**Project kick-off: drum throne stool**

Gigging drummers, above all those who sit high, need a stool that stays solid through a set and packs away with their stands. We want a backless drum throne: a round padded seat on a height-adjustable base that folds. It sells in the middle of the market, so cost matters, but not ahead of a firm seat. Plan for 20,000 a year. Processes and suppliers are open.

Targets:

- **Player:** up to 110 kg, often perched as much as 90 mm off the seat's centre. The stool must not tip or take a lasting bend, over years of playing.
- **Seat:** at least 310 mm across, with at least 70 mm of padding under the player.
- **Height:** at least 110 mm of adjustment, reaching at least 580 mm from floor to seat top, unloaded. It must set in steps of 5 mm or finer. Both ends of travel need a positive stop, so that the seat cannot come out of the base.
- **Floor space:** the open base stays inside a 680 mm circle, because pedals and stands crowd it.
- **Packing:** with the seat off, the base folds to fit a bag 170 mm in diameter and 600 mm long.
- **Mass:** no more than 7 kg complete.
- **Handling:** setting up, adjusting and packing need no tools. The assembled stool can be carried by its seat.
- **Seat joint:** the base carries the common 7/8 inch (22.2 mm) plain spigot, so that players can swap seats.
- **Noise and floor:** no rattle or squeak near a microphone, and no sliding on or marking of wooden stages.
- **Environment:** indoor use, sweat, and damp vans between shows.

## Design

**What a perched player does to the stool**

A 110 kg player weighs 1,080 N. I design for 1,100 N at 90 mm off centre. That gives 1,100 × 0.09 = 99 N·m, and this moment sizes the column more than the weight does.

**Three feet or four**

With feet on a 280 mm radius, three legs tip about a line 280 × cos 60° = 140 mm from the axis, well outside 90 mm. Four would move it to 198 mm. But a fourth leg adds (2 × 360 + 225) × 18 × 4 mm³ of steel, about 0.53 kg before its foot, which uses up most of the room under 7 kg. It would also rock on an uneven stage. I take three. The feet then reach a 605 mm circle.

With the load toward one leg, that foot carries 1,100 × (1/3 + 2 × 90 / (3 × 279.7)) = 603 N.

**A height setting that cannot slip**

A plain post clamped by a hand screw is the simplest. At 3 N·m an M8 screw pushes with 3 / (0.2 × 0.008) = 1,875 N. At a friction of 0.15 on two faces that holds 560 N, half the load. A pin through a row of holes would hold, but at 5 mm steps even a 4 mm pin leaves only 1 mm of metal between its holes.

So the seat stands on a screw: a 20 × 4 trapezoidal thread turning in a fixed head. Its lead angle is about 3.8°, too shallow for the weight to drive it down. A knurled lock collar jams on the head and takes up the backlash. A wing screw then presses a loose brass pad on the thread's crests.

The spindle is C45 steel. At the 17.1 mm root the bending stress is 99,000 / 491 = 202 MPa, so the root is rounded to 1 mm and the thread fades into an 18.5 mm shank with no relief groove.

A slit acetal bush on the spindle's lower end runs in the tube and steadies it. The steel ring above the bush meets the head at the top of the travel. At the bottom, the lock collar is caught between the spigot's shoulder and the head.

**The column**

The tube is 25.4 × 2.2 mm in S355. At full height it carries the whole moment between head and legs: 99,000 / 857 = 116 MPa. The head is copper-brazed over its top 16 mm.

**Legs that fold around their own collar**

Each leg is a pair of 18 × 4 mm strips, with the brace between them. A single 8 mm strip would be as strong edgewise, but its brace would pull from one side and twist every joint. The pair also opens to 27 mm between faces, so that the sliding collar's ears and rivets, about 12 mm wide, pass inside when the leg folds.

Open, the braces lie within half a degree of level. That is their longest reach, so the weight cannot spread the legs further, even with the leg screw loose. The worst brace pulls 603 × 248.7 / 184 = 815 N.

To fold, the collar slides up 114 mm until each brace lies on a stop. The legs then stand at 85°, and each brace's line still passes 8 mm from the leg's top rivet. Pushing the collar down therefore opens all three legs together. The strips' lower ends bend 9° inward. Legs running straight through the brace rivet would put each foot 11 mm further out and miss the 170 mm bag.

**Gripping the tube without scarring it**

The leg screw acts through a curved steel plate on a nylon liner, and only nylon touches the chrome. The plate spreads 1,875 N over 129 mm², about 15 MPa. Open, the liner also rests on a stop screw in the tube.

**The seat**

A four-armed aluminium bracket fits 42 mm over the spigot, and its socket floor rests on the spigot's end. The weight therefore doesn't hang on the seat screw. An 18 mm plywood board carries 81 mm of foam. The vinyl cover is a plain top sewn to a straight side band.

**Making 20,000 a year**

- Strips, braces and collar segments are pressed from sheet, with inside bends no tighter than one thickness on the collar segments.
- Spindle, lock collar and head are turned from bar.
- The bracket is die-cast, which asks for draft, ribs and cored hollows. The wings are zinc, cast over their studs.
- Liner and bush are injection moulded and slit, so that they give.
- Feet are compression moulded; the foam is moulded to shape.
- Board and cover are cut from stock sheet and cloth.
- Welding comes before brazing on the upper collar, because its seam lies close enough to the copper to remelt it. Chrome comes after both.

Rivets, nylon and steel washers, screws, the M8 weld nut, tee nuts and staples are bought.

**Order of assembly**

1. Weld the upper collar, slide it and the head on the tube, align them on a mandrel, braze and plate.
2. Weld and plate the lower collar. Lay in the friction plate, snap in the liner, rivet on the braces and slide the collar on the tube.
3. Rivet the strips to the upper collar and braces, then push on the feet.
4. Run the lock collar on the spindle and screw the spindle into the head. From below, add ring, bush, washer and end screw, then the stop screw.
5. Fit the pad and the base's two wing screws.
6. Press the tee nuts into the board, glue on the foam, pull the cover over and staple it. Screw on the bracket, set the seat on its spigot and fit its wing screw.

**Against the brief**

The model doesn't yet have the thicker spindle called for below, nor the tube, head and collars sized to it.

- **Player:** tipping met, 140 mm against 90. Strength at once is to be tested. Under the player's load, the highest static stress I find is the spindle's 202 MPa of bending. I estimate no fatigue margin at its thread root if the full 99 N·m comes at every cycle; a rolled thread would add some. Over years, strength is therefore missed: before release the spindle needs a thicker root, sized by a fatigue sum at the full 99 N·m. Tube, head, lock collar and both leg collars grow with it, which adds mass and widens the folded base, and the 22.2 mm spigot must still leave the lock collar a shoulder. The test over years comes after that.
- **Seat:** met, 345 mm across against 310, with 81 mm of foam in the middle and about 77 mm where the edge starts to round, against 70.
- **Height:** met, 126 mm of travel against 110, up to 652 mm against 580, set at any point, with a stop at each end; the top stop's strength is to be tested.
- **Floor space:** met, 605 mm against 680.
- **Packing:** length met, 523 mm against 600 with the spindle down. The width is 155 mm as drawn with the legs pushed in, and must be checked again with the wider leg collars; play in the rivets lets them swing out a little further when loose.
- **Mass:** 6.4 kg as drawn; to be added up again with the thicker spindle and the parts that grow with it.
- **No tools:** met, with three wing screws and a hand-turned collar.
- **Carrying by the seat:** met by calculation; the seat screw holds about 560 N against 63 N.
- **Spigot:** met, 22.2 mm. Play in our own socket is 0.1 mm, and a little less after plating, so the fit is close.
- **Noise, floor grip, marking and corrosion:** to be tested.
- **Price:** not costed.

Weak spots I accept, except where a sum or a test is still open:

- The lowest seat is 526 mm: head top 338, lock collar 26, bare spigot 10, bracket 52, seat 100. Shorter players will find that high.
- At full height 46 mm of thread is engaged, or 43 mm without the chamfers. A head 16 mm shorter would leave only 27 mm, too little for the firm seat asked for, so the head reaches down to 276 − 270 = 6 mm above the upper collar. The raised seat may still rock slightly. A trial under load must show whether the thread is long enough.
- The top stop ring lands partly on the run-out of the head's thread, and the end screw takes the force. Both need a trial with the seat turned hard against the stop.
- The nine pivot rivets need play to turn. If the noise test finds that they rattle, wave washers must take up the play.
- The bracket relies on the board to share the load among its arms. How far it does isn't shown: the stress in the worst-loaded arm must be worked out before release, and the ribs deepened if it is too high.
- The head must be brazed true to about 0.2 mm in 100, or the bush binds at the lowest setting: in so long a thread the spindle can lean very little.
- The liner's lips and the clamp housing's face need a test under a hard-tightened leg screw.

design.py (build123d, millimetres) builds the pieces and their assembly, and ends with product, the parts list, where each made piece names the folder of its shop programs. Its other words: bodies: what moves as one, the first standing still; joins: how the copies of a body hold; joints: a tree, each at 0 in the pose drawn; after: joints that move first; holds_by: the pair that keeps a setting, or hand, or load; lifts_off: kept on by its weight, or free to be pulled out; lifted: off the floor for this move; stops: copies that meet at the end of a range; loops: pins that close a linkage; order: each copy with the way it comes from, and how far; show: about six seconds of the product at work; comes_out: pulls right out; seat: steadied by a rider; carries: the load of its use; yearly: how many are made in a year; spec: the ratings, loads, sizes and flows of such a product. Part 1 of 2:

FILE: design.py
"""Drum throne: a padded seat on a threaded spindle, in a folding tripod with double-strip legs."""
from math import acos, atan2, cos, degrees, radians, sin, tan

from build123d import *


UP = (Align.CENTER, Align.CENTER, Align.MIN)
DOWN = (Align.CENTER, Align.CENTER, Align.MAX)


def polar(length, angle):
    return Vector(length * cos(radians(angle)), length * sin(radians(angle)))


# ---------------------------------------------------------------- sizes

# Legs and braces. On a leg, x runs from the top rivet along the straight middle.
LEGS = (0, 120, 240)
LEG_SLOPE = 42  # to the floor
FOLDED_SLOPE = 85  # each brace lies on its stop, 5 degrees short of the dead centre
STRIP_W, BRACE_T = 18, 4
LEG_T = 4  # one gauge with the braces: a thinner leg would bow under the rated load
TOP_END, TOP_BOW = 28, 10  # both ends turn down, edgewise
LEG_MIDDLE, LOW_BOW = 240, 9
KNEE_END, FOOT_END = 9, 74  # from the lower bow to the brace's rivet and to the foot's centre
BOW_R, CRANK_R = 30, 4
RIVET_D, RIVET_HOLE, RIVET_PLAY = 6, 6.2, 0.2
RIVET_HEAD, RIVET_HEAD_H, RIVET_BORE, RIVET_ROLL = 11, 1.8, 4.2, 9
PIVOT_WASHER_T = 1
LEG_GAP = BRACE_T + RIVET_PLAY
LEG_GRIP = LEG_GAP + 2 * PIVOT_WASHER_T + 2 * LEG_T
EYE = (LEG_GRIP - LEG_T) / 2
CRANKS = [(-12, EYE), (33, EYE), (54, 15.5), (245, 11.5), (262, EYE), (288, EYE), (299, LEG_T / 2), (355, LEG_T / 2)]  # x, and the strip's middle from the leg's plane
TOP_KINK = polar(TOP_END, TOP_BOW)
LOW_KINK = TOP_KINK + Vector(LEG_MIDDLE, 0)
KNEE = LOW_KINK + polar(KNEE_END, -LOW_BOW)
FOOT = LOW_KINK + polar(FOOT_END, -LOW_BOW)

# Feet
FOOT_R, FOOT_W, FOOT_CROWN, FOOT_EDGE = 23, 27, 1, 2
FOOT_DISH_R, FOOT_DISH = 18, 0.5
TREADS, TREAD_STEP, TREAD_R, TREAD_DEEP = 13, 16, 2.5, 1.2
NECK_FROM, NECK_TO = 36, 11  # from the foot's centre
NECK_MOUTH, NECK_BASE = (33, 19), (44, 24)
FOOT_SQUEEZE = 0.8  # the slot is this much tight on the strips

# Tube and collars
TUBE_D, TUBE_Z = 25.4, 47
TUBE_WALL = 2.2  # cold-drawn to EN 10305-2 and bought by its bore, 21 +-0.15 with no bead
BAND_W, BAND_T, BAND_R = 19, 2, 2
UPPER_D, UPPER_WALL, UPPER_L = 28, 1.2, 24  # sleeves that carry the segments
LOWER_D, LOWER_WALL, LOWER_L = 32, 2, 25
UPPER_PIVOT, UPPER_WRAP = 31, 80
LOWER_PIVOT, LOWER_WRAP, LOWER_Z = 32, 68, 72
EAR_GAP, EAR_HOLE = BRACE_T + 0.4, 6.3
BRACE_GRIP = EAR_GAP + 2 * BAND_T
HOUSING_OUT, HOUSING_W, HOUSING_ROOT_R = 27, 22, 2.4  # pressed into the clamp segment
NUT_AF, NUT_H = 14, 6.5  # square weld nut DIN 928 M8, in the housing
FOLD_STOP_LAND, FOLD_STOP_TOP, FOLD_STOP_R = 6, 6, 1  # a block between each pair of lower ears
LINER_FLANGE, LINER_RIM = 34, 1.5
LINER_D = LOWER_D - 2 * LOWER_WALL  # slit, it springs out against the sleeve
LINER_BORE, LINER_SLIT, LINER_LIP, LINER_WAIST = 25.8, 5, 29.4, LOWER_L + 0.5
CRADLE_D, CRADLE_BACK = 25, 0.75  # hollows the liner's back, so that the tube bears under the two plain segments
BORE_BACK = (LINER_BORE - TUBE_D) / 2  # the screw has closed the liner's front on the tube
SHOE_W, SHOE_T, WINDOW_W, WINDOW_R = 11.5, 3, 12, 2  # friction plate; it lies in the sleeve's window, between liner and nut
SHOE_R = LINER_LIP / 2  # it bears on a boss that keys the liner in the window
STOP_D, STOP_PITCH, STOP_L, STOP_HEAD, STOP_RIM, STOP_CROWN, STOP_ANGLE = 4, 0.7, 5, 8, 1.4, 3.1, 200  # ISO 7045; the liner lands on the head's rim
UPPER_Z = FOOT_R - FOOT.rotate(Axis.Z, -LEG_SLOPE).Y
STOP_Z = LOWER_Z - LINER_WAIST / 2 - LINER_RIM - STOP_HEAD / 2
KNEE_AT = Vector(UPPER_PIVOT, UPPER_Z) + KNEE.rotate(Axis.Z, -LEG_SLOPE)
BRACE = KNEE_AT - Vector(LOWER_PIVOT, LOWER_Z)
KNEE_FOLDED = Vector(UPPER_PIVOT, UPPER_Z) + KNEE.rotate(Axis.Z, -FOLDED_SLOPE)
FOLDED_BRACE = -degrees(acos((KNEE_FOLDED.X - LOWER_PIVOT) / BRACE.length))
OPEN_BRACE = degrees(atan2(BRACE.Y, BRACE.X))
FOLD = KNEE_FOLDED.Y - polar(BRACE.length, FOLDED_BRACE).Y - LOWER_Z

# Spindle, head and lock collar. The thread is the stub form of Tr 20 x 4 (DIN 380) with a round root, greased.
THREAD_D, PITCH, FLANK, ROOT_D, ROOT_R = 20, 4, 15, 17.1, 1  # cut to the form of a rolled thread
NUT_BORE, NUT_ROOT_D, NUT_ROOT_W = 18.2, 20.5, 1.75  # the bore clears the round root
THREAD_CHAMFER = 1.5
HEAD_D, HEAD_L, HEAD_Z, HEAD_EDGE = 38, 62, 276, 1  # reaches down almost to the upper collar, for a long thread
HEAD_SOCKET, HEAD_SOCKET_D = 16, 25.6  # the tube is brazed in it
LOCK_D, LOCK_L, LOCK_EDGE = 44, 26, 2
RECESS_D, RECESS_L = 21, 11  # lets the collar pass over the thread's run-out
DROP, RISE = 26, 100  # the seat's travel
SHANK_D, SHANK_L, SHANK_R, RUN_OUT = 18.5, 6, 1.5, 0.8  # the thread fades into the shank over one turn
SPIGOT_D, SPIGOT_L, SPIGOT_EDGE = 22.2, 52, 1  # the usual 7/8 inch seat spigot: smooth in the socket, knurled below it
PIN_D, PIN_L, PIN_THREAD, PIN_DRILL = 12.8, 18, 16, 21  # carries the guide bush
PIN_LEAD, PIN_TIP = 4, 10  # a cone that finds ring and bush inside the tube
RING_D, RING_T = 20, 2  # meets the head at full height
BUSH_D, BUSH_BORE, BUSH_L, PLASTIC_DRAFT = 20.8, 13, PIN_L - RING_T, 0.5
BUSH_CORE, BUSH_RIBS, BUSH_RIB_W, BUSH_SLIT = 19, 8, 3, 2  # ribbed and slit, to give in a tight tube
BUSH_GATE_GAP = 65  # degrees between the two ribs opposite the slit, where the gate lies clear of the tube
BUSH_TAPER = BUSH_L * tan(radians(PLASTIC_DRAFT))
END_WASHER_D, END_WASHER_T, END_SCREW_L = 17, 3, 16
HEAD_TOP = HEAD_Z + HEAD_L
TUBE_TOP = HEAD_Z + HEAD_SOCKET
SPINDLE_Z = TUBE_TOP - RISE
SPIGOT_Z = HEAD_TOP + LOCK_L + DROP
THREAD_L = SPIGOT_Z - SPINDLE_Z
FULL_L = THREAD_L - SHANK_L - PITCH

# Wing screws
STUD_D, STUD_PITCH, STUD_L, STUD_HOLE = 8, 1.25, 17, 9
STUD_BLANK, STUD_SUNK, STUD_HEAD, STUD_HEAD_H = 7.1, 17, 9, 3  # the end in the wing
PAD_D, PAD_T, PAD_R = 6.4, 2.5, THREAD_D / 2 + 0.05  # a loose brass pad ahead of the height screw, hollowed to the plated crests
HUB_D, HUB_L = 11, 8.5
WING_SPAN, WING_H, WING_ROOT_T, WING_TIP_T = 39, 21.5, 12, 3.5
WING_TIP = (11.5, 18.5)  # from the hub's face
HEIGHT_SCREW_Z = HEAD_TOP - 8
BACK_OFF = 720

# Bracket. Its z = 0 is the face on the board.
BRACKET_TURN, BRACKET_H, DRAFT, CAST_R = -9, 52, 1, 0.8
ARM_R, ARM_W, ARM_T, PLATE_OUT = 130, 23, 6, 29
ARM_WALL = 3  # the arms' tips are hollow toward the board
SOCKET_D, SOCKET_BORE, SOCKET_DEEP, SOCKET_STOCK = 35, 22.3, 42, 0.3
SOCKET_FLOOR, SOCKET_LEAD = 4, 1
RIB_T, RIB_H, RIB_R, RIB_FOOT, RIB_END, RIB_NOSE = 7, 14, 29, 18, 100, 1.2
BOSS_AT, BOSS_D, BOSS_H = 69, 18, 15
SCREW_D, SCREW_HOLE, SCREW_L, SCREW_SEAT, SCREW_SINK_D = 6, 6.6, 30, 8.5, 12.6
BLOCK_ANGLE, BLOCK_OUT, BLOCK_W, BLOCK_EDGE = -45, 26.5, 22, 2.5
SEAT_SCREW_DOWN = 43
BLOCK_WALL, BLOCK_HOLLOW, HOLLOW_R = 3, 35, 2  # the block is cored from the board's side
WASHER_T, SPRING_D, SPRING_B, SPRING_T = 1.6, 11.8, 2.5, 1.6  # plain and spring washers
BOARD_Z = SPIGOT_Z + SPIGOT_L - SOCKET_DEEP + BRACKET_H
SEAT_SCREW_Z = BOARD_Z - SEAT_SCREW_DOWN

# Seat. Its z = 0 is the board's underside.
SEAT_D, SEAT_H, SEAM_H, SEAT_EDGE = 345, 100, 83, 12
SEAT_CROWN, CROWN_FLAT, CROWN_R = 5, 90, 2000
COVER_T, SEAM_LAP, TURN_UNDER = 1, 6, 18
STITCH_DOWN, STITCH_R = 3, 0.3  # the top-stitching draws a line below the fold
GATHERS, GATHER_R = 64, 4  # notches that let the turned edge lie flat
BOARD_T, BOARD_EDGE = 18, 5
VENT_AT, VENT_ANGLE = 50, 45
TEE_HOLE, TEE_FLANGE, TEE_T, TEE_H, TEE_BARREL, TEE_PRONG, TEE_PRONG_W = 8, 19, 1.3, 12, 7.7, 6, 4
STAPLES, STAPLE_AT = 32, 161  # on the tabs between the notches
STAPLE_CROWN, STAPLE_LEG, STAPLE_T, STAPLE_W = 12.8, 8, 0.65, 0.95
BOARD_R = SEAT_D / 2 - COVER_T


# ---------------------------------------------------------------- seat

def cushion(inset, start):
    """The body under the cover's top, set in by inset, upward from start (radius, height)."""
    r, top = BOARD_R - COVER_T - inset, SEAT_H - inset
    with BuildPart() as body:
        with BuildSketch(Plane.XZ) as half:
            corners = [(0, start[1]), start, (r, SEAM_H - SEAM_LAP), (r, top - SEAT_CROWN), (CROWN_FLAT, top), (0, top)]
            Polygon(*dict.fromkeys(corners), align=None)
            fillet(half.vertices().sort_by_distance(corners[3])[0], SEAT_EDGE - inset)
            fillet(half.vertices().sort_by_distance(corners[4])[0], CROWN_R)
        revolve(axis=Axis.Z)
    return body.part


def make_foam():
    return cushion(COVER_T, (BOARD_R, BOARD_T))


def make_cover_top():
    with BuildPart() as top:
        add(cushion(0, (BOARD_R - COVER_T, SEAM_H - SEAM_LAP)))
        add(make_foam(), mode=Mode.SUBTRACT)
    return top.part


def make_cover_band():
    """A flat strip sewn into a ring; its top edge is folded in at the seam, its notched edge pulled under the board."""
    with BuildPart() as band:  # the strip's ends meet in a seam at the back
        with BuildSketch(Plane.XZ):
            with BuildLine() as line:
                r = BOARD_R + COVER_T / 2
                FilletPolyline((r, SEAM_H - SEAM_LAP), (r, -COVER_T / 2), (BOARD_R - TURN_UNDER, -COVER_T / 2), radius=BOARD_EDGE + COVER_T / 2)
            trace(line.line, COVER_T)
            with Locations((BOARD_R, SEAM_H - SEAM_LAP)):
                Rectangle(2 * COVER_T, SEAM_LAP - COVER_T, align=(Align.CENTER, Align.MIN))
            with Locations((BOARD_R, SEAM_H - COVER_T)):
                Circle(COVER_T)
            with Locations((SEAT_D / 2, SEAM_H - STITCH_DOWN)):
                Circle(STITCH_R, mode=Mode.SUBTRACT)
        revolve(axis=Axis.Z)
        with PolarLocations(BOARD_R - TURN_UNDER, GATHERS, 180 / GATHERS):
            Cylinder(GATHER_R, 2 * COVER_T, mode=Mode.SUBTRACT)
    return band.part


def make_board():
    with BuildPart() as board:
        Cylinder(BOARD_R, BOARD_T, align=UP)
        fillet(board.edges().group_by(Axis.Z)[0], BOARD_EDGE)
        with PolarLocations(BOSS_AT, 4):
            Hole(TEE_HOLE / 2)
        with PolarLocations(VENT_AT, 4, VENT_ANGLE):
            Hole(TEE_HOLE / 2)
    return board.part


def bracket_casting():
    r, hollow = SOCKET_D / 2, BLOCK_OUT - SOCKET_BORE / 2 - 2 * BLOCK_WALL
    with BuildSketch() as block:
        with PolarLocations(BLOCK_OUT / 2, 1, BLOCK_ANGLE):
            RectangleRounded(BLOCK_OUT, BLOCK_W, BLOCK_EDGE)
    with BuildPart() as bracket:
        # socket, block and ribs
        with BuildSketch() as plan:
            Circle(r)
            add(block.sketch)
            for angle in (0, 90):
                SlotOverall(2 * RIB_END, RIB_T, rotation=angle)
            fillet(plan.vertices().filter_by(lambda v: Vector(v).length < r + 3), 1)
        extrude(amount=-BRACKET_H, taper=DRAFT)
        with BuildSketch(Plane.XZ) as side:
            Polygon((0, 0), (0, -BRACKET_H), (RIB_FOOT, -BRACKET_H), (RIB_FOOT + 1, -RIB_H), (BOSS_AT + BOSS_D / 2, -RIB_H),
                    (RIB_END + 1, -ARM_T - RIB_NOSE), (RIB_END + 1, 0), align=None)
            fillet(side.vertices().sort_by_distance((r, -RIB_H))[0], RIB_R)
        revolve(axis=Axis.Z, mode=Mode.INTERSECT)
        extrude(block.sketch, amount=-BRACKET_H, taper=DRAFT)
        # bosses and arms
        with BuildSketch():
            with PolarLocations(BOSS_AT, 4):
                Circle(BOSS_D / 2)
        extrude(amount=-BOSS_H, taper=2 * DRAFT)
        with BuildSketch():
            for angle in (0, 90):
                SlotOverall(2 * ARM_R, ARM_W, rotation=angle)
                Rectangle(2 * PLATE_OUT, PLATE_OUT, rotation=angle + 45)
        extrude(amount=-ARM_T, taper=3 * DRAFT)
        underside = bracket.faces().filter_by(Plane.XY).sort_by(Axis.Z)[-2]
        fillet(underside.edges(), CAST_R)
        # hollows toward the board
        with BuildSketch():
            with PolarLocations((RIB_END + ARM_R - ARM_WALL) / 2, 4):
                SlotOverall(ARM_R - ARM_WALL - RIB_END, ARM_W - 2 * ARM_WALL)
        extrude(amount=ARM_WALL - ARM_T, taper=6 * DRAFT, mode=Mode.SUBTRACT)
        fillet(bracket.edges(Select.LAST).group_by(Axis.Z)[0], CAST_R)
        with BuildSketch():
            Circle(SOCKET_BORE / 2)
        extrude(amount=SOCKET_DEEP + SOCKET_FLOOR - BRACKET_H, taper=5 * DRAFT, mode=Mode.SUBTRACT)
        fillet(bracket.edges(Select.LAST).group_by(Axis.Z)[0], CAST_R)
        with BuildSketch():
            with PolarLocations(BLOCK_OUT - BLOCK_WALL - hollow / 2, 1, BLOCK_ANGLE):
                RectangleRounded(hollow, BLOCK_W - 2 * BLOCK_WALL, HOLLOW_R)
        extrude(amount=-BLOCK_HOLLOW, taper=1.5 * DRAFT, mode=Mode.SUBTRACT)
        fillet(bracket.edges(Select.LAST).group_by(Axis.Z)[0], CAST_R)
        # cores of the socket and the bosses
        with BuildSketch(Plane.XY.offset(-BRACKET_H)):
            Circle(SOCKET_BORE / 2 - SOCKET_STOCK)
        extrude(amount=SOCKET_DEEP - SOCKET_STOCK, taper=DRAFT, mode=Mode.SUBTRACT)
        with Locations((0, 0, -BRACKET_H)):
            Cone(SOCKET_BORE / 2 + SOCKET_LEAD, SOCKET_BORE / 2 - SOCKET_LEAD, 2 * SOCKET_LEAD, align=UP, mode=Mode.SUBTRACT)
        with BuildSketch(Plane.XY.offset(-SCREW_SEAT)):
            with PolarLocations(BOSS_AT, 4):
                Circle(SCREW_SINK_D / 2)
        extrude(amount=-BOSS_H, taper=-3 * DRAFT, mode=Mode.SUBTRACT)
    return bracket.part


def make_bracket():
    with BuildPart() as bracket:
        add(bracket_casting())
        with Locations((0, 0, -BRACKET_H)):
            Cylinder(SOCKET_BORE / 2, SOCKET_DEEP, align=UP, mode=Mode.SUBTRACT)
        with PolarLocations(BOSS_AT, 4):
            Hole(SCREW_HOLE / 2)
        with Locations(Plane((0, 0, -SEAT_SCREW_DOWN), z_dir=polar(1, BLOCK_ANGLE))):
            Cylinder(STUD_D / 2, BLOCK_OUT, align=UP, mode=Mode.SUBTRACT)
    return bracket.part


# ---------------------------------------------------------------- column

def nut_groove():
    """One right-handed turn of the trapezoidal groove, rising from z = 0."""
    root, mouth = NUT_ROOT_D / 2, NUT_BORE / 2 - 0.25
    mouth_w = NUT_ROOT_W + 2 * (root - mouth) * tan(radians(FLANK))
    with BuildPart() as turn:
        with BuildLine():
            Helix(PITCH, PITCH, root)
        with BuildSketch(Plane.XZ):
            Polygon((root, -NUT_ROOT_W / 2), (mouth, -mouth_w / 2), (mouth, mouth_w / 2), (root, NUT_ROOT_W / 2), align=None)
        sweep(is_frenet=True)
    return turn.part


def spindle_groove(run_out=0):
    """One right-handed turn of the round-rooted groove, whose root moves outward by run_out."""
    with BuildPart() as turn:
        with BuildLine():
            Helix(PITCH, PITCH, ROOT_D / 2, cone_angle=degrees(atan2(run_out, PITCH)))
        with BuildSketch(Plane.XZ):
            with BuildLine():
                root = CenterArc((ROOT_D / 2 + ROOT_R, 0), ROOT_R, 90 + FLANK, 180 - 2 * FLANK)
                Polyline(root @ 1, root @ 1 + polar(ROOT_R, -FLANK), root @ 0 + polar(ROOT_R, FLANK), root @ 0)
            make_face()
        sweep(is_frenet=True)
    return turn.part


def nut_turns(z, start, end):
    """Where the turns of a nut that stands at height z begin, in step with the spindle."""
    first = start - PITCH + (SPINDLE_Z + FULL_L - z - start + PITCH // 2 + 1) % PITCH - 1
    return [(0, 0, h) for h in range(first, end + 1, PITCH)]


def make_spindle():
    top = THREAD_L + SPIGOT_L
    with BuildPart() as spindle:
        with BuildSketch(Plane.XZ) as half:
            Polygon((0, -PIN_L), (PIN_TIP / 2, -PIN_L), (PIN_D / 2, PIN_LEAD - PIN_L), (PIN_D / 2, 0),
                    (THREAD_D / 2 - THREAD_CHAMFER, 0), (THREAD_D / 2, THREAD_CHAMFER), (THREAD_D / 2, FULL_L),
                    (SHANK_D / 2, FULL_L + PITCH), (SHANK_D / 2, THREAD_L), (SPIGOT_D / 2, THREAD_L), (SPIGOT_D / 2, top), (0, top), align=None)
            fillet(half.vertices().sort_by_distance((SHANK_D / 2, THREAD_L))[0], SHANK_R)
            chamfer(half.vertices().sort_by_distance((SPIGOT_D / 2, top))[0], SPIGOT_EDGE)
        revolve(axis=Axis.Z)
        with Locations(*[(0, 0, z) for z in range(FULL_L - PITCH, -2 * PITCH, -PITCH)]):
            add(spindle_groove(), mode=Mode.SUBTRACT)
        with Locations((0, 0, FULL_L)):
            add(spindle_groove(RUN_OUT), mode=Mode.SUBTRACT)
        with Locations((0, 0, -PIN_L)):
            Cylinder(SCREW_D / 2, PIN_THREAD, align=UP, mode=Mode.SUBTRACT)
            Cylinder((SCREW_D - 1) / 2, PIN_DRILL, align=UP, mode=Mode.SUBTRACT)
    return spindle.part


def make_lock_collar():
    with BuildPart() as collar:
        Cylinder(LOCK_D / 2, LOCK_L, align=UP)  # knurled
        fillet(collar.edges().filter_by(GeomType.CIRCLE), LOCK_EDGE)
        with Locations((0, 0, LOCK_L)):
            CounterBoreHole(NUT_BORE / 2, RECESS_D / 2, RECESS_L)
        chamfer(collar.edges(Select.LAST).sort_by(Axis.Z)[0], THREAD_CHAMFER)
        with Locations(*nut_turns(HEAD_TOP, 0, LOCK_L - RECESS_L)):
            add(nut_groove(), mode=Mode.SUBTRACT)
    return collar.part


def make_head():
    with BuildPart() as head:
        Cylinder(HEAD_D / 2, HEAD_L, align=UP)
        chamfer(head.edges().filter_by(GeomType.CIRCLE), HEAD_EDGE)
        with Locations((0, 0, HEAD_L)):
            CounterSinkHole(NUT_BORE / 2, NUT_BORE / 2 + THREAD_CHAMFER, counter_sink_angle=90)
        Cylinder(HEAD_SOCKET_D / 2, HEAD_SOCKET, align=UP, mode=Mode.SUBTRACT)
        with Locations(*nut_turns(HEAD_Z, HEAD_SOCKET, HEAD_L)):
            add(nut_groove(), mode=Mode.SUBTRACT)
        with Locations(Plane((0, 0, HEIGHT_SCREW_Z - HEAD_Z), z_dir=(-1, 0, 0))):
            Cylinder(STUD_D / 2, HEAD_D, align=UP, mode=Mode.SUBTRACT)
    return head.part


def ring(outside, bore, length):
    with BuildPart() as part:
        Cylinder(outside / 2, length, align=UP)
        Hole(bore / 2)
    return part.part


def make_guide_bush():
    with BuildPart() as bush:
        with BuildSketch(Plane.XY.offset(BUSH_L)):
            Circle(BUSH_CORE / 2)
            with PolarLocations(BUSH_CORE / 2, BUSH_RIBS, BUSH_GATE_GAP / 2, 360 - BUSH_GATE_GAP, endpoint=True):
                Rectangle(BUSH_RIB_W, BUSH_RIB_W)
        extrude(amount=-BUSH_L, taper=PLASTIC_DRAFT)
        Cone(BUSH_D / 2 - BUSH_TAPER, BUSH_D / 2, BUSH_L, align=UP, mode=Mode.INTERSECT)
        Cone(BUSH_BORE / 2, BUSH_BORE / 2 + BUSH_TAPER, BUSH_L, align=UP, mode=Mode.SUBTRACT)
        with BuildSketch(Plane.XY.offset(BUSH_L)):
            with Locations((-BUSH_CORE / 2, 0)):
                Rectangle(BUSH_CORE, BUSH_SLIT)
        extrude(amount=-BUSH_L, taper=-PLASTIC_DRAFT, mode=Mode.SUBTRACT)
    return bush.part


def make_tube():
    with BuildPart() as tube:
        add(ring(TUBE_D, TUBE_D - 2 * TUBE_WALL, TUBE_TOP - TUBE_Z))
        with Locations(Plane((0, 0, STOP_Z - TUBE_Z), z_dir=polar(1, STOP_ANGLE))):
            Cylinder(STOP_D / 2, TUBE_D, align=UP, mode=Mode.SUBTRACT)
    return tube.part

def make_stud():
    """z = 0 is the face of the wing's hub; the thread points down."""
    with BuildPart() as stud:
        Cylinder(STUD_D / 2, STUD_L, align=DOWN)
        chamfer(stud.edges().sort_by(Axis.Z)[0], 0.8)
        Cylinder(STUD_BLANK / 2, STUD_SUNK, align=UP)  # knurled
        with Locations((0, 0, STUD_SUNK)):
            Cylinder(STUD_HEAD / 2, STUD_HEAD_H, align=DOWN)
        fillet(stud.edges().filter_by(GeomType.CIRCLE).sort_by(SortBy.RADIUS)[-2:], 0.5)
    return stud.part


def make_pad():
    """The screw bears on z = 0; the hollow face lies on the spindle, whose axis is x."""
    with BuildPart() as pad:
        Cylinder(PAD_D / 2, 2 * PAD_T, align=DOWN)
        with Locations((0, 0, -PAD_T - PAD_R)):
            Cylinder(PAD_R, 2 * PAD_D, rotation=(0, 90, 0), mode=Mode.SUBTRACT)
    return pad.part

def make_wing():
    tip, (low, high) = WING_SPAN / 2, WING_TIP
    with BuildPart() as wing:
        with BuildSketch(Plane.XZ) as face:
            Polygon((0, HUB_L - 1), (tip, low), (tip, high), (0, WING_H), (-tip, high), (-tip, low), align=None)
            fillet(face.vertices().filter_by(lambda v: abs(v.X) > 1), 2.5)
            fillet(face.vertices().sort_by(Axis.Y)[-1], 30)
        extrude(amount=WING_ROOT_T / 2, both=True, taper=3 * DRAFT)
        with BuildSketch() as end:
            side = [(tip + 1, WING_TIP_T / 2), (0, WING_ROOT_T / 2), (-tip - 1, WING_TIP_T / 2)]
            Polygon(*side, *[(-x, -y) for x, y in side], align=None)
            fillet(end.vertices().filter_by(lambda v: abs(v.X) < 1), 6)
        extrude(amount=WING_H, mode=Mode.INTERSECT)
        Cone(HUB_D / 2, HUB_D / 2 + 0.1, low, align=UP)
        add(make_stud(), mode=Mode.SUBTRACT)
    return wing.part


# ---------------------------------------------------------------- tripod

def leg_face(points):
    """The flat of a leg strip along its middle line."""
    with BuildSketch() as face:
        with BuildLine():
            FilletPolyline(*points, radius=BOW_R)
            offset(amount=STRIP_W / 2)
        make_face()
    return face.sketch


def leg_strip(side):
    with BuildPart() as strip:
        with BuildSketch(Plane.XZ):
            with BuildLine() as line:
                FilletPolyline(*[(x, side * z) for x, z in CRANKS], radius=CRANK_R + LEG_T / 2)
            trace(line.line, LEG_T)
        extrude(amount=STRIP_W, both=True)
        with BuildSketch():
            add(leg_face([(0, 0), TOP_KINK, LOW_KINK, FOOT]))
            with Locations((0, 0), KNEE):
                Circle(RIVET_HOLE / 2, mode=Mode.SUBTRACT)
        extrude(amount=STRIP_W, both=True, mode=Mode.INTERSECT)
    return strip.part


def make_left_strip():
    return leg_strip(1)


def make_right_strip():
    return leg_strip(-1)


def make_brace():
    with BuildPart() as brace:
        with BuildSketch():
            SlotCenterPoint((BRACE.length / 2, 0), (0, 0), STRIP_W)
            with Locations((0, 0), (BRACE.length, 0)):
                Circle(RIVET_HOLE / 2, mode=Mode.SUBTRACT)
        extrude(amount=BRACE_T / 2, both=True)
    return brace.part


def make_foot():
    """The leg comes in from -x."""
    with BuildPart() as neck:
        for x, size in ((-NECK_FROM, NECK_MOUTH), (-NECK_TO, NECK_BASE)):
            with BuildSketch(Plane.YZ.offset(x)):
                RectangleRounded(*size, 2.5)
        loft()
    with BuildPart() as foot:
        with BuildSketch(Plane.XZ) as half:
            with BuildLine():
                rim = ThreePointArc((FOOT_R - FOOT_CROWN, -FOOT_W / 2), (FOOT_R, 0), (FOOT_R - FOOT_CROWN, FOOT_W / 2))
                Polyline(rim @ 1, (0, FOOT_W / 2), (0, -FOOT_W / 2), rim @ 0)
            make_face()
            fillet(half.vertices().group_by(Axis.X)[-1], FOOT_EDGE)
        revolve(axis=Axis.Z)
        with PolarLocations(FOOT_R + TREAD_R - TREAD_DEEP, TREADS, -TREAD_STEP * (TREADS - 1) / 2, TREAD_STEP * TREADS):
            Cylinder(TREAD_R, FOOT_W, mode=Mode.SUBTRACT)
        with Locations((0, 0, FOOT_W / 2), (0, 0, -FOOT_W / 2)):
            Cylinder(FOOT_DISH_R, 2 * FOOT_DISH, mode=Mode.SUBTRACT)
        add(neck.part)
        add(foot_slot(), mode=Mode.SUBTRACT)
    return foot.part


def foot_slot():
    with BuildPart() as slot:
        with BuildSketch():
            SlotCenterPoint((-NECK_FROM, 0), (0, 0), STRIP_W - FOOT_SQUEEZE)
        extrude(amount=LEG_T - FOOT_SQUEEZE / 2, both=True)
    return slot.part


def ear_point(along, gap):
    """A point in the middle of a segment's sheet, on the ear that points to 60 degrees."""
    return Vector(along, -(gap + BAND_T) / 2).rotate(Axis.Z, 60)


def round_line(bore, wrap, gap, pivot):
    """A segment's middle line from rivet to rivet, and its bend radii: an arc between two ears."""
    r, lean = (bore + BAND_T) / 2, radians(60 - wrap / 2)
    root = ear_point((r - (gap + BAND_T) / 2 * sin(lean)) / cos(lean), gap)
    half = [ear_point(pivot, gap), root]
    ear_r = BAND_R + BAND_T / 2
    return [*[Vector(p.X, -p.Y) for p in half], Vector(r / cos(radians(wrap / 2)), 0), *half[::-1]], [ear_r, r, ear_r]


def housing_line():
    """The clamp segment's middle line and bend radii: a flat-faced channel between two ears."""
    ear, side = ear_point(LOWER_PIVOT, EAR_GAP), (HOUSING_W - BAND_T) / 2
    half = [ear, ear - polar((ear.Y - side) / sin(radians(60)), 60), Vector(HOUSING_OUT - BAND_T / 2, side)]
    radii = [HOUSING_ROOT_R + BAND_T / 2, BAND_R + BAND_T / 2]
    return [*[Vector(p.X, -p.Y) for p in half], *half[::-1]], radii + radii[::-1]


CLAMP_LINE = housing_line()
UPPER_LINE = round_line(UPPER_D, UPPER_WRAP, 0, UPPER_PIVOT)
LOWER_LINE = round_line(LOWER_D, LOWER_WRAP, EAR_GAP, LOWER_PIVOT)


def segment(points, radii):
    """A third of a collar, with a round ear at each end."""
    with BuildPart() as band:
        with BuildSketch():
            with BuildLine() as line:
                FilletPolyline(*points, radius=radii)
            trace(line.line, BAND_T)
        extrude(amount=BAND_W / 2, both=True)
        with Locations(Plane(points[0], z_dir=polar(1, 30)), Plane(points[-1], z_dir=polar(1, -30))):
            Cylinder(BAND_W / 2, BAND_T)
            Cylinder(EAR_HOLE / 2, BAND_T, mode=Mode.SUBTRACT)
    return band.part


def make_upper_segment():
    return segment(*UPPER_LINE)


def make_lower_segment():
    return segment(*LOWER_LINE)


def make_clamp_segment():
    with BuildPart() as band:
        add(segment(*CLAMP_LINE))
        with Locations(Plane.YZ):
            Cylinder(STUD_HOLE / 2, HOUSING_OUT, align=UP, mode=Mode.SUBTRACT)
    return band.part


def make_fold_stop():
    """In a leg's plane, the column's axis at x = 0. The folded brace's edge lies on the land at the block's foot."""
    back, high = LOWER_D / 2, BAND_W / 2
    edge = Axis(Vector(LOWER_PIVOT, 0) + polar(STRIP_W / 2, FOLDED_BRACE - 90), polar(1, FOLDED_BRACE))
    land = [edge.intersect(Plane.ZX.offset(y)) for y in (-high, FOLD_STOP_LAND - high)]
    with BuildPart() as stop:
        with BuildSketch() as face:
            Polygon((back, -high), *land, (back + FOLD_STOP_TOP, 0), (back + FOLD_STOP_TOP, high), (back, high), align=None)
            fillet(face.vertices(), FOLD_STOP_R)
        extrude(amount=BRACE_T / 2, both=True)
    return stop.part


def make_upper_sleeve():
    return ring(UPPER_D, UPPER_D - 2 * UPPER_WALL, UPPER_L)


def window(width):
    """A square with round corners, pushed out from the column's axis along x."""
    with BuildPart() as prism:
        with BuildSketch(Plane.YZ):
            RectangleRounded(width, width, WINDOW_R)
        extrude(amount=LOWER_D)
    return prism.part


def make_lower_sleeve():
    with BuildPart() as sleeve:
        add(ring(LOWER_D, LOWER_D - 2 * LOWER_WALL, LOWER_L))
        with Locations((0, 0, LOWER_L / 2)):
            add(window(WINDOW_W), mode=Mode.SUBTRACT)
    return sleeve.part


def liner_core(way):
    """Half of the liner's bore, which widens from the middle."""
    with BuildPart() as core:
        with BuildSketch():
            with Locations((-BORE_BACK, 0)):
                Circle(LINER_BORE / 2)
            with Locations((-CRADLE_BACK, 0)):
                Circle(CRADLE_D / 2)
        extrude(amount=way * 2 * LINER_WAIST, taper=-PLASTIC_DRAFT)
    return core.part


def make_liner():
    with BuildPart() as liner:
        Cylinder(SHOE_R, LINER_WAIST, rotation=(0, 0, 180))
        add(window(SHOE_W), mode=Mode.INTERSECT)
        Cylinder(LINER_D / 2, LINER_WAIST)
        with Locations((0, 0, LINER_WAIST / 2)):
            Cylinder(LINER_FLANGE / 2, LINER_RIM, align=UP)
        with Locations((0, 0, -LINER_WAIST / 2)):
            Cone(LINER_D / 2 - 0.1, LINER_LIP / 2, LINER_RIM, align=DOWN)
        fillet(liner.edges().group_by(Axis.Z)[-1], LINER_RIM / 2)
        add(liner_core(1), mode=Mode.SUBTRACT)
        add(liner_core(-1), mode=Mode.SUBTRACT)
        with Locations((-LINER_D / 2, 0)):
            Box(LINER_D, LINER_SLIT, 2 * LINER_WAIST, mode=Mode.SUBTRACT)
    return liner.part


def make_friction_plate():
    with BuildPart() as plate:
        Cylinder(SHOE_R + SHOE_T, 2 * SHOE_W, rotation=(0, 0, 180))
        Cylinder(SHOE_R, 2 * SHOE_W, rotation=(0, 0, 180), mode=Mode.SUBTRACT)
        add(window(SHOE_W), mode=Mode.INTERSECT)
    return plate.part


# ---------------------------------------------------------------- bought parts

def make_rivet(grip):
    """Semi-tubular rivet as set, centred on its grip, the oval head up."""
    roll = (RIVET_ROLL - RIVET_BORE) / 4
    with BuildPart() as rivet:
        with BuildSketch(Plane.XZ):
            with BuildLine():
                dome = TangentArc((0, grip / 2 + RIVET_HEAD_H), (RIVET_HEAD / 2, grip / 2 + 0.4), tangent=(1, 0))
                shank = Polyline(dome @ 1, (RIVET_HEAD / 2, grip / 2), (RIVET_D / 2, grip / 2), (RIVET_D / 2, -grip / 2), (RIVET_ROLL / 2, -grip / 2))
                curl = ThreePointArc(shank @ 1, (RIVET_ROLL / 2 - roll, -grip / 2 - roll), (RIVET_BORE / 2, -grip / 2))
                Polyline(curl @ 1, (RIVET_BORE / 2, 0.5 - grip / 2), (0, 1.5 - grip / 2), dome @ 0)
            make_face()
        revolve(axis=Axis.Z)
    return rivet.part


def make_stop_screw():
    """ISO 7045 M4."""
    with BuildPart() as screw:
        with BuildSketch(Plane.XZ):
            with BuildLine():
                dome = TangentArc((0, STOP_CROWN), (STOP_HEAD / 2, STOP_RIM), tangent=(1, 0))
                Polyline(dome @ 1, (STOP_HEAD / 2, 0), (STOP_D / 2, 0), (STOP_D / 2, 0.5 - STOP_L), (STOP_D / 2 - 0.5, -STOP_L), (0, -STOP_L), dome @ 0)
            make_face()
        revolve(axis=Axis.Z)
        with Locations((0, 0, STOP_CROWN)), PolarLocations(0, 2, angular_range=180):
            Box(4.4, 1, 2, align=DOWN, mode=Mode.SUBTRACT)
    return screw.part


def make_screw(length):
    """ISO 7380 M6."""
    with BuildPart() as screw:
        with BuildSketch(Plane.XZ):
            with BuildLine():
                shank = Polyline((2.1, 3.3), (0, 3.3), (0, -length), (2.4, -length), (SCREW_D / 2, 0.6 - length), (SCREW_D / 2, 0), (5.25, 0), (5.25, 0.5))
                RadiusArc(shank @ 1, shank @ 0, -6)
            make_face()
        revolve(axis=Axis.Z)
        with BuildSketch(Plane.XY.offset(3.3)):
            RegularPolygon(2, 6, major_radius=False)
        extrude(amount=-2, mode=Mode.SUBTRACT)
    return screw.part


def make_weld_nut():
    with BuildPart() as nut:
        Box(NUT_AF, NUT_AF, NUT_H, align=DOWN)
        chamfer(nut.edges().filter_by(Axis.X) + nut.edges().filter_by(Axis.Y), 0.3)
        Hole(STUD_D / 2)
    return nut.part


def make_spring_washer():
    """DIN 127 B M6, pressed flat."""
    with BuildPart() as washer:
        add(ring(SPRING_D, SPRING_D - 2 * SPRING_B, SPRING_T))
        with Locations(Location((SPRING_D / 2, 0, SPRING_T / 2), (30, 0, 0))):
            Box(SPRING_D / 2, 0.4, 4 * SPRING_T, mode=Mode.SUBTRACT)
    return washer.part


def make_tee_nut():
    r = TEE_FLANGE / 2
    with BuildPart() as gap:
        with BuildSketch():
            Polygon((r - TEE_PRONG_W, 0), (r + 1.5, 0), (r, TEE_PRONG), align=None)
        extrude(amount=TEE_T)
    with BuildPart() as prong:
        with BuildSketch(Plane.XZ):
            Polygon((r - TEE_PRONG_W, TEE_T), (r - 0.3, TEE_T), (r - 0.3, 0), (r - 0.8, -TEE_PRONG), (r - TEE_PRONG_W, 0), align=None)
        extrude(amount=TEE_T)
    with BuildPart() as nut:
        Cylinder(r, TEE_T, align=UP)
        with PolarLocations(0, 4):
            add(gap.part, mode=Mode.SUBTRACT)
            add(prong.part)
        with Locations((0, 0, TEE_T)):
            Cylinder(TEE_BARREL / 2, TEE_H, align=DOWN)
        Hole(SCREW_D / 2)
    return nut.part


def make_staple():
    with BuildPart() as staple:
        with Locations((0, 0, STAPLE_T)):
            Box(STAPLE_CROWN, STAPLE_W, STAPLE_LEG, align=DOWN)
        Box(STAPLE_CROWN - 2 * STAPLE_T, STAPLE_W, STAPLE_LEG, align=DOWN, mode=Mode.SUBTRACT)
    return staple.part


# ---------------------------------------------------------------- places

def radial(angle, r, z):
    """A place whose z points away from the column and whose x points up."""
    return Plane(polar(r, angle) + (0, 0, z), x_dir=(0, 0, 1), z_dir=polar(1, angle)).location


def pivot(angle, r, z):
    """A place in a leg's plane: x outward, y up, z along the rivet."""
    return Rot(0, 0, angle) * Pos(r, 0, z) * Rot(90, 0, 0)


SEAT_SCREW_ANGLE = BRACKET_TURN + BLOCK_ANGLE
SEAT = Pos(0, 0, BOARD_Z) * Rot(0, 0, BRACKET_TURN)
SLIDER = Pos(0, 0, LOWER_Z) * Rot(0, 0, 180)
FLIP = Rot(180, 0, 0)
PIN_END = Pos(0, 0, SPINDLE_Z - PIN_L)
TOPS = [pivot(a, UPPER_PIVOT, UPPER_Z) * Rot(0, 0, -LEG_SLOPE) for a in LEGS]
KNEES = [top * Pos(KNEE) for top in TOPS]
EARS = [pivot(a, LOWER_PIVOT, LOWER_Z) * Rot(0, 0, OPEN_BRACE) for a in LEGS]
BOSSES = [SEAT * Rot(0, 0, a) * Pos(BOSS_AT, 0) for a in (0, 90, 180, 270)]
WINGS = [
    radial(180, THREAD_D / 2 + PAD_T + STUD_L, HEIGHT_SCREW_Z),
    radial(180, SHOE_R + SHOE_T + STUD_L, LOWER_Z) * Rot(0, 0, 45),
    radial(SEAT_SCREW_ANGLE, SPIGOT_D / 2 + STUD_L, SEAT_SCREW_Z) * Rot(0, 0, -28),
]

if __name__ == "__main__":
    wing, stud, foot, brace, fold_stop = make_wing(), make_stud(), make_foot(), make_brace(), make_fold_stop()
    left, right, upper, lower = make_left_strip(), make_right_strip(), make_upper_segment(), make_lower_segment()
    leg_rivet, brace_rivet, tee_nut, staple = make_rivet(LEG_GRIP), make_rivet(BRACE_GRIP), make_tee_nut(), make_staple()
    screw, washer, nylon, spring = make_screw(SCREW_L), ring(12, 6.4, WASHER_T), ring(12, 6.4, PIVOT_WASHER_T), make_spring_washer()
    assembly = Compound(children=[
        Pos(0, 0, TUBE_Z) * make_tube(),  # Tube-1
        Pos(0, 0, HEAD_Z) * make_head(),  # Head-1
        Pos(0, 0, UPPER_Z - BAND_W / 2) * make_upper_sleeve(),  # Upper sleeve-1
        *[Pos(0, 0, UPPER_Z) * Rot(0, 0, a + 60) * upper for a in LEGS],  # Upper segment
        radial(STOP_ANGLE, TUBE_D / 2, STOP_Z) * make_stop_screw(),  # Stop screw-1
        SLIDER * Pos(0, 0, -LOWER_L / 2) * make_lower_sleeve(),  # Lower sleeve-1
        SLIDER * make_liner(),  # Liner-1
        SLIDER * make_friction_plate(),  # Friction plate-1
        SLIDER * make_clamp_segment(),  # Clamp segment-1
        *[Pos(0, 0, LOWER_Z) * Rot(0, 0, a) * lower for a in (60, -60)],  # Lower segment
        radial(180, HOUSING_OUT - BAND_T, LOWER_Z) * make_weld_nut(),  # Weld nut-1
        *[pivot(a, 0, LOWER_Z) * fold_stop for a in LEGS],  # Fold stop
        *[top * left for top in TOPS],  # Left strip
        *[top * right for top in TOPS],  # Right strip
        *[top * Pos(FOOT) * Rot(0, 0, -LOW_BOW) * foot for top in TOPS],  # Foot
        *[ear * brace for ear in EARS],  # Brace
        *[place * leg_rivet for place in [top * FLIP for top in TOPS] + KNEES],  # Leg rivet
        *[ear * FLIP * brace_rivet for ear in EARS],  # Brace rivet
        *[place * side * Pos(0, 0, LEG_GAP / 2) * nylon for place in TOPS + KNEES for side in (Location(), FLIP)],  # Pivot washer
        Pos(0, 0, SPINDLE_Z) * make_spindle(),  # Spindle-1
        Pos(0, 0, HEAD_TOP) * make_lock_collar(),  # Lock collar-1
        PIN_END * Pos(0, 0, BUSH_L) * ring(RING_D, BUSH_BORE, RING_T),  # Stop ring-1
        PIN_END * make_guide_bush(),  # Guide bush-1
        PIN_END * FLIP * ring(END_WASHER_D, 6.4, END_WASHER_T),  # End washer-1
        PIN_END * Pos(0, 0, -END_WASHER_T) * FLIP * make_screw(END_SCREW_L),  # End screw-1
        *[place * wing for place in WINGS],  # Wing
        *[place * stud for place in WINGS],  # Stud
        WINGS[0] * Pos(0, 0, -STUD_L) * make_pad(),  # Pad-1
        SEAT * make_bracket(),  # Bracket-1
        *[boss * Pos(0, 0, -SCREW_SEAT) * FLIP * washer for boss in BOSSES],  # Bracket washer
        *[boss * Pos(0, 0, -SCREW_SEAT - WASHER_T) * FLIP * spring for boss in BOSSES],  # Spring washer
        *[boss * Pos(0, 0, -SCREW_SEAT - WASHER_T - SPRING_T) * FLIP * screw for boss in BOSSES],  # Bracket screw
        *[boss * Pos(0, 0, BOARD_T) * tee_nut for boss in BOSSES],  # Tee nut
        SEAT * make_board(),  # Board-1
        SEAT * make_foam(),  # Foam-1
        SEAT * make_cover_top(),  # Cover top-1
        SEAT * make_cover_band(),  # Cover band-1
        *[SEAT * Rot(0, 0, 360 * i / STAPLES) * Pos(0, STAPLE_AT, -COVER_T) * FLIP * staple for i in range(STAPLES)],  # Staple
    ])


def made(folder, material, finish, **more):
    return {"folder": folder, "material": material, "finish": finish, **more}


def bought(name, grams, material="mild steel", finish="zinc steel", **more):
    return {"bought": name, "material": material, "finish": finish, "grams": grams, **more}


def thread(male, d, pitch, start, end):
    return [{"male": male, "d": d, "pitch": pitch, "from": start, "to": end}]


def copies(name, *numbers):
    return [f"{name}-{n}" for n in numbers]


def at(place):
    return {"at": place.position, "axis": place.z_axis.direction}


def put(names, way, travel, **more):
    return {"put": [names] if isinstance(names, str) else names, "from": way, "travel": travel, **more}


def turns(mm):
    return 360 * mm / PITCH


STEEL, Z, COLUMN = "structural steel S355", Vector(0, 0, 1), at(Location())
ACROSS = [top.z_axis.direction for top in TOPS]
OUT = [wing.z_axis.direction for wing in WINGS]
SEGMENTS = ["Clamp segment-1", "Lower segment-1", "Lower segment-2"]
FOLD_STOPS = copies("Fold stop", 1, 2, 3)
WING_JOINTS = [("height screw", "frame", 5.5), ("leg screw", "slider", 6), ("seat screw", "seat", 12)]  # turns until it is out

product = {
    "name": "Drum throne",
    "yearly": 20000,
    "pieces": {
        "Tube": made("tube", STEEL, "chrome", threads=thread(False, STOP_D, STOP_PITCH, *[polar(r, STOP_ANGLE) + Z * (STOP_Z - TUBE_Z) for r in (TUBE_D / 2, TUBE_D / 2 - TUBE_WALL)])),
        "Head": made("head", STEEL, "chrome", threads=thread(False, STUD_D, STUD_PITCH, [-HEAD_D / 2, 0, HEIGHT_SCREW_Z - HEAD_Z], [-NUT_ROOT_D / 2, 0, HEIGHT_SCREW_Z - HEAD_Z])),
        "Upper sleeve": made("upper_sleeve", STEEL, "chrome"),
        "Lower sleeve": made("lower_sleeve", STEEL, "chrome"),
        "Upper segment": made("upper_segment", STEEL, "chrome"),
        "Lower segment": made("lower_segment", STEEL, "chrome"),
        "Clamp segment": made("clamp_segment", STEEL, "chrome"),
        "Fold stop": made("fold_stop", STEEL, "chrome"),

        "Liner": made("liner", "PA6", "#d8d8d8 plastic"),
        "Friction plate": made("friction_plate", "steel C45", "zinc steel"),
        "Left strip": made("left_strip", STEEL, "chrome"),
        "Right strip": made("right_strip", STEEL, "chrome"),
        "Brace": made("brace", STEEL, "chrome"),
        "Foot": made("foot", "rubber NR", "#38383a rubber"),
        "Spindle": made("spindle", "steel C45", "chrome"),  # from bright drawn bar
        "Lock collar": made("lock_collar", "free-cutting steel 11SMnPb30", "chrome"),
        "Guide bush": made("guide_bush", "acetal (POM)", "white plastic"),
        "Pad": made("pad", "brass C260", "brass"),
        "Wing": made("wing", "zinc", "chrome"),
        "Stud": made("stud", "cold-heading steel C10C", "zinc steel", threads=thread(True, STUD_D, STUD_PITCH, [0, 0, -STUD_L], [0, 0, 0])),

        "Bracket": made("bracket", "aluminium A380", "black paint", threads=thread(False, STUD_D, STUD_PITCH, *[polar(r, BLOCK_ANGLE) - Z * SEAT_SCREW_DOWN for r in (BLOCK_OUT, SOCKET_BORE / 2)])),
        "Board": made("board", "plywood", "#b3ae9f plywood"),
        "Foam": made("foam", "foam", "#e6dcb4 foam"),
        "Cover top": made("cover_top", "fabric", "#242426 plastic"),  # upholstery vinyl: soft PVC on a knitted back
        "Cover band": made("cover_band", "PVC", "#242426 plastic", flexible=True, set=True),  # the same soft vinyl; folded under once it is on
        "Leg rivet": bought("semi-tubular rivet 6 x 18, oval head, steel, as set", 4.3, set=True),
        "Brace rivet": bought("semi-tubular rivet DIN 6791 6 x 12, as set", 3, set=True),
        "Stop screw": {"bought": f"ISO7045 M{STOP_D}x{STOP_L}", "finish": "zinc steel"},
        "Pivot washer": bought("plastic washer M6, 6.4 x 12 x 1, thin, nylon", 0.1, "PA6", "white plastic"),
        "Weld nut": bought("square weld nut M8, DIN 928", 7, finish="chrome", threads=thread(False, STUD_D, STUD_PITCH, [0, 0, -NUT_H], [0, 0, 0])),
        "Stop ring": bought("small washer ISO 7092 M12, 13 x 20 x 2", 2.8),
        "End washer": bought("thick washer DIN 7349 M6, 6.4 x 17 x 3", 4.6),
        "End screw": {"bought": f"ISO7380 M6x{END_SCREW_L}"},
        "Bracket screw": {"bought": f"ISO7380 M6x{SCREW_L}"},
        "Bracket washer": {"bought": "ISO7089 M6"},
        "Spring washer": bought("spring lock washer M6, DIN 127 B, 6.1 x 11.8 x 1.6", 0.8, "spring steel"),
        "Tee nut": bought("tee nut M6 x 12, four prongs, steel", 4.4, threads=thread(False, SCREW_D, 1, [0, 0, TEE_T - TEE_H], [0, 0, TEE_T])),
        "Staple": bought("staple 80/8, crown 12.8 x leg 8, upholstery", 0.13),
    },
    "bodies": {
        "frame": ["Tube-1"],
        "spindle": ["Spindle-1", "Stop ring-1", "Guide bush-1", "End washer-1", "End screw-1"],
        "lock collar": ["Lock collar-1"],
        "seat": ["Bracket-1", "Board-1", "Foam-1", "Cover top-1", "Cover band-1", *copies("Staple", *range(1, STAPLES + 1)),
                 *[copy for name in ("Bracket washer", "Spring washer", "Bracket screw", "Tee nut") for copy in copies(name, 1, 2, 3, 4)]],
        "slider": [*SEGMENTS, "Lower sleeve-1", "Liner-1", "Friction plate-1", "Weld nut-1", *FOLD_STOPS, *copies("Brace rivet", 1, 2, 3)],
        **{f"leg {n}": [f"Left strip-{n}", f"Right strip-{n}", f"Foot-{n}", f"Leg rivet-{n + 3}", *copies("Pivot washer", 2 * n + 5, 2 * n + 6)] for n in (1, 2, 3)},
        **{f"brace {n}": [f"Brace-{n}"] for n in (1, 2, 3)},
        **{name: [f"Wing-{n}", f"Stud-{n}"] for n, (name, *_) in enumerate(WING_JOINTS, 1)},
    },
    "joins": [
        *[[copy, "Tube-1", "braze"] for copy in ("Head-1", "Upper sleeve-1")],  # tacked on a mandrel; copper fills both laps, after all welding and before plating
        *[[f"Upper segment-{n}", "Upper sleeve-1", "weld"] for n in (1, 2, 3)],  # TIG, along both edges, on a plug that keeps the sleeve's bore
        *[[copy, "Lower sleeve-1", "weld"] for copy in SEGMENTS + FOLD_STOPS],
        ["Weld nut-1", "Clamp segment-1", "weld"],  # projection weld
        ["Liner-1", "Lower sleeve-1", "snap"],
        *[[f"Foot-{n}", f"{side} strip-{n}", "press"] for n in (1, 2, 3) for side in ("Left", "Right")],
        *[[f"Wing-{n}", f"Stud-{n}", "overmould"] for n in (1, 2, 3)],
        ["End screw-1", "Spindle-1", "glue"],  # a locking patch, applied by the screw's maker
        ["Foam-1", "Board-1", "glue"],
        ["Cover top-1", "Cover band-1", "sew"],
    ],
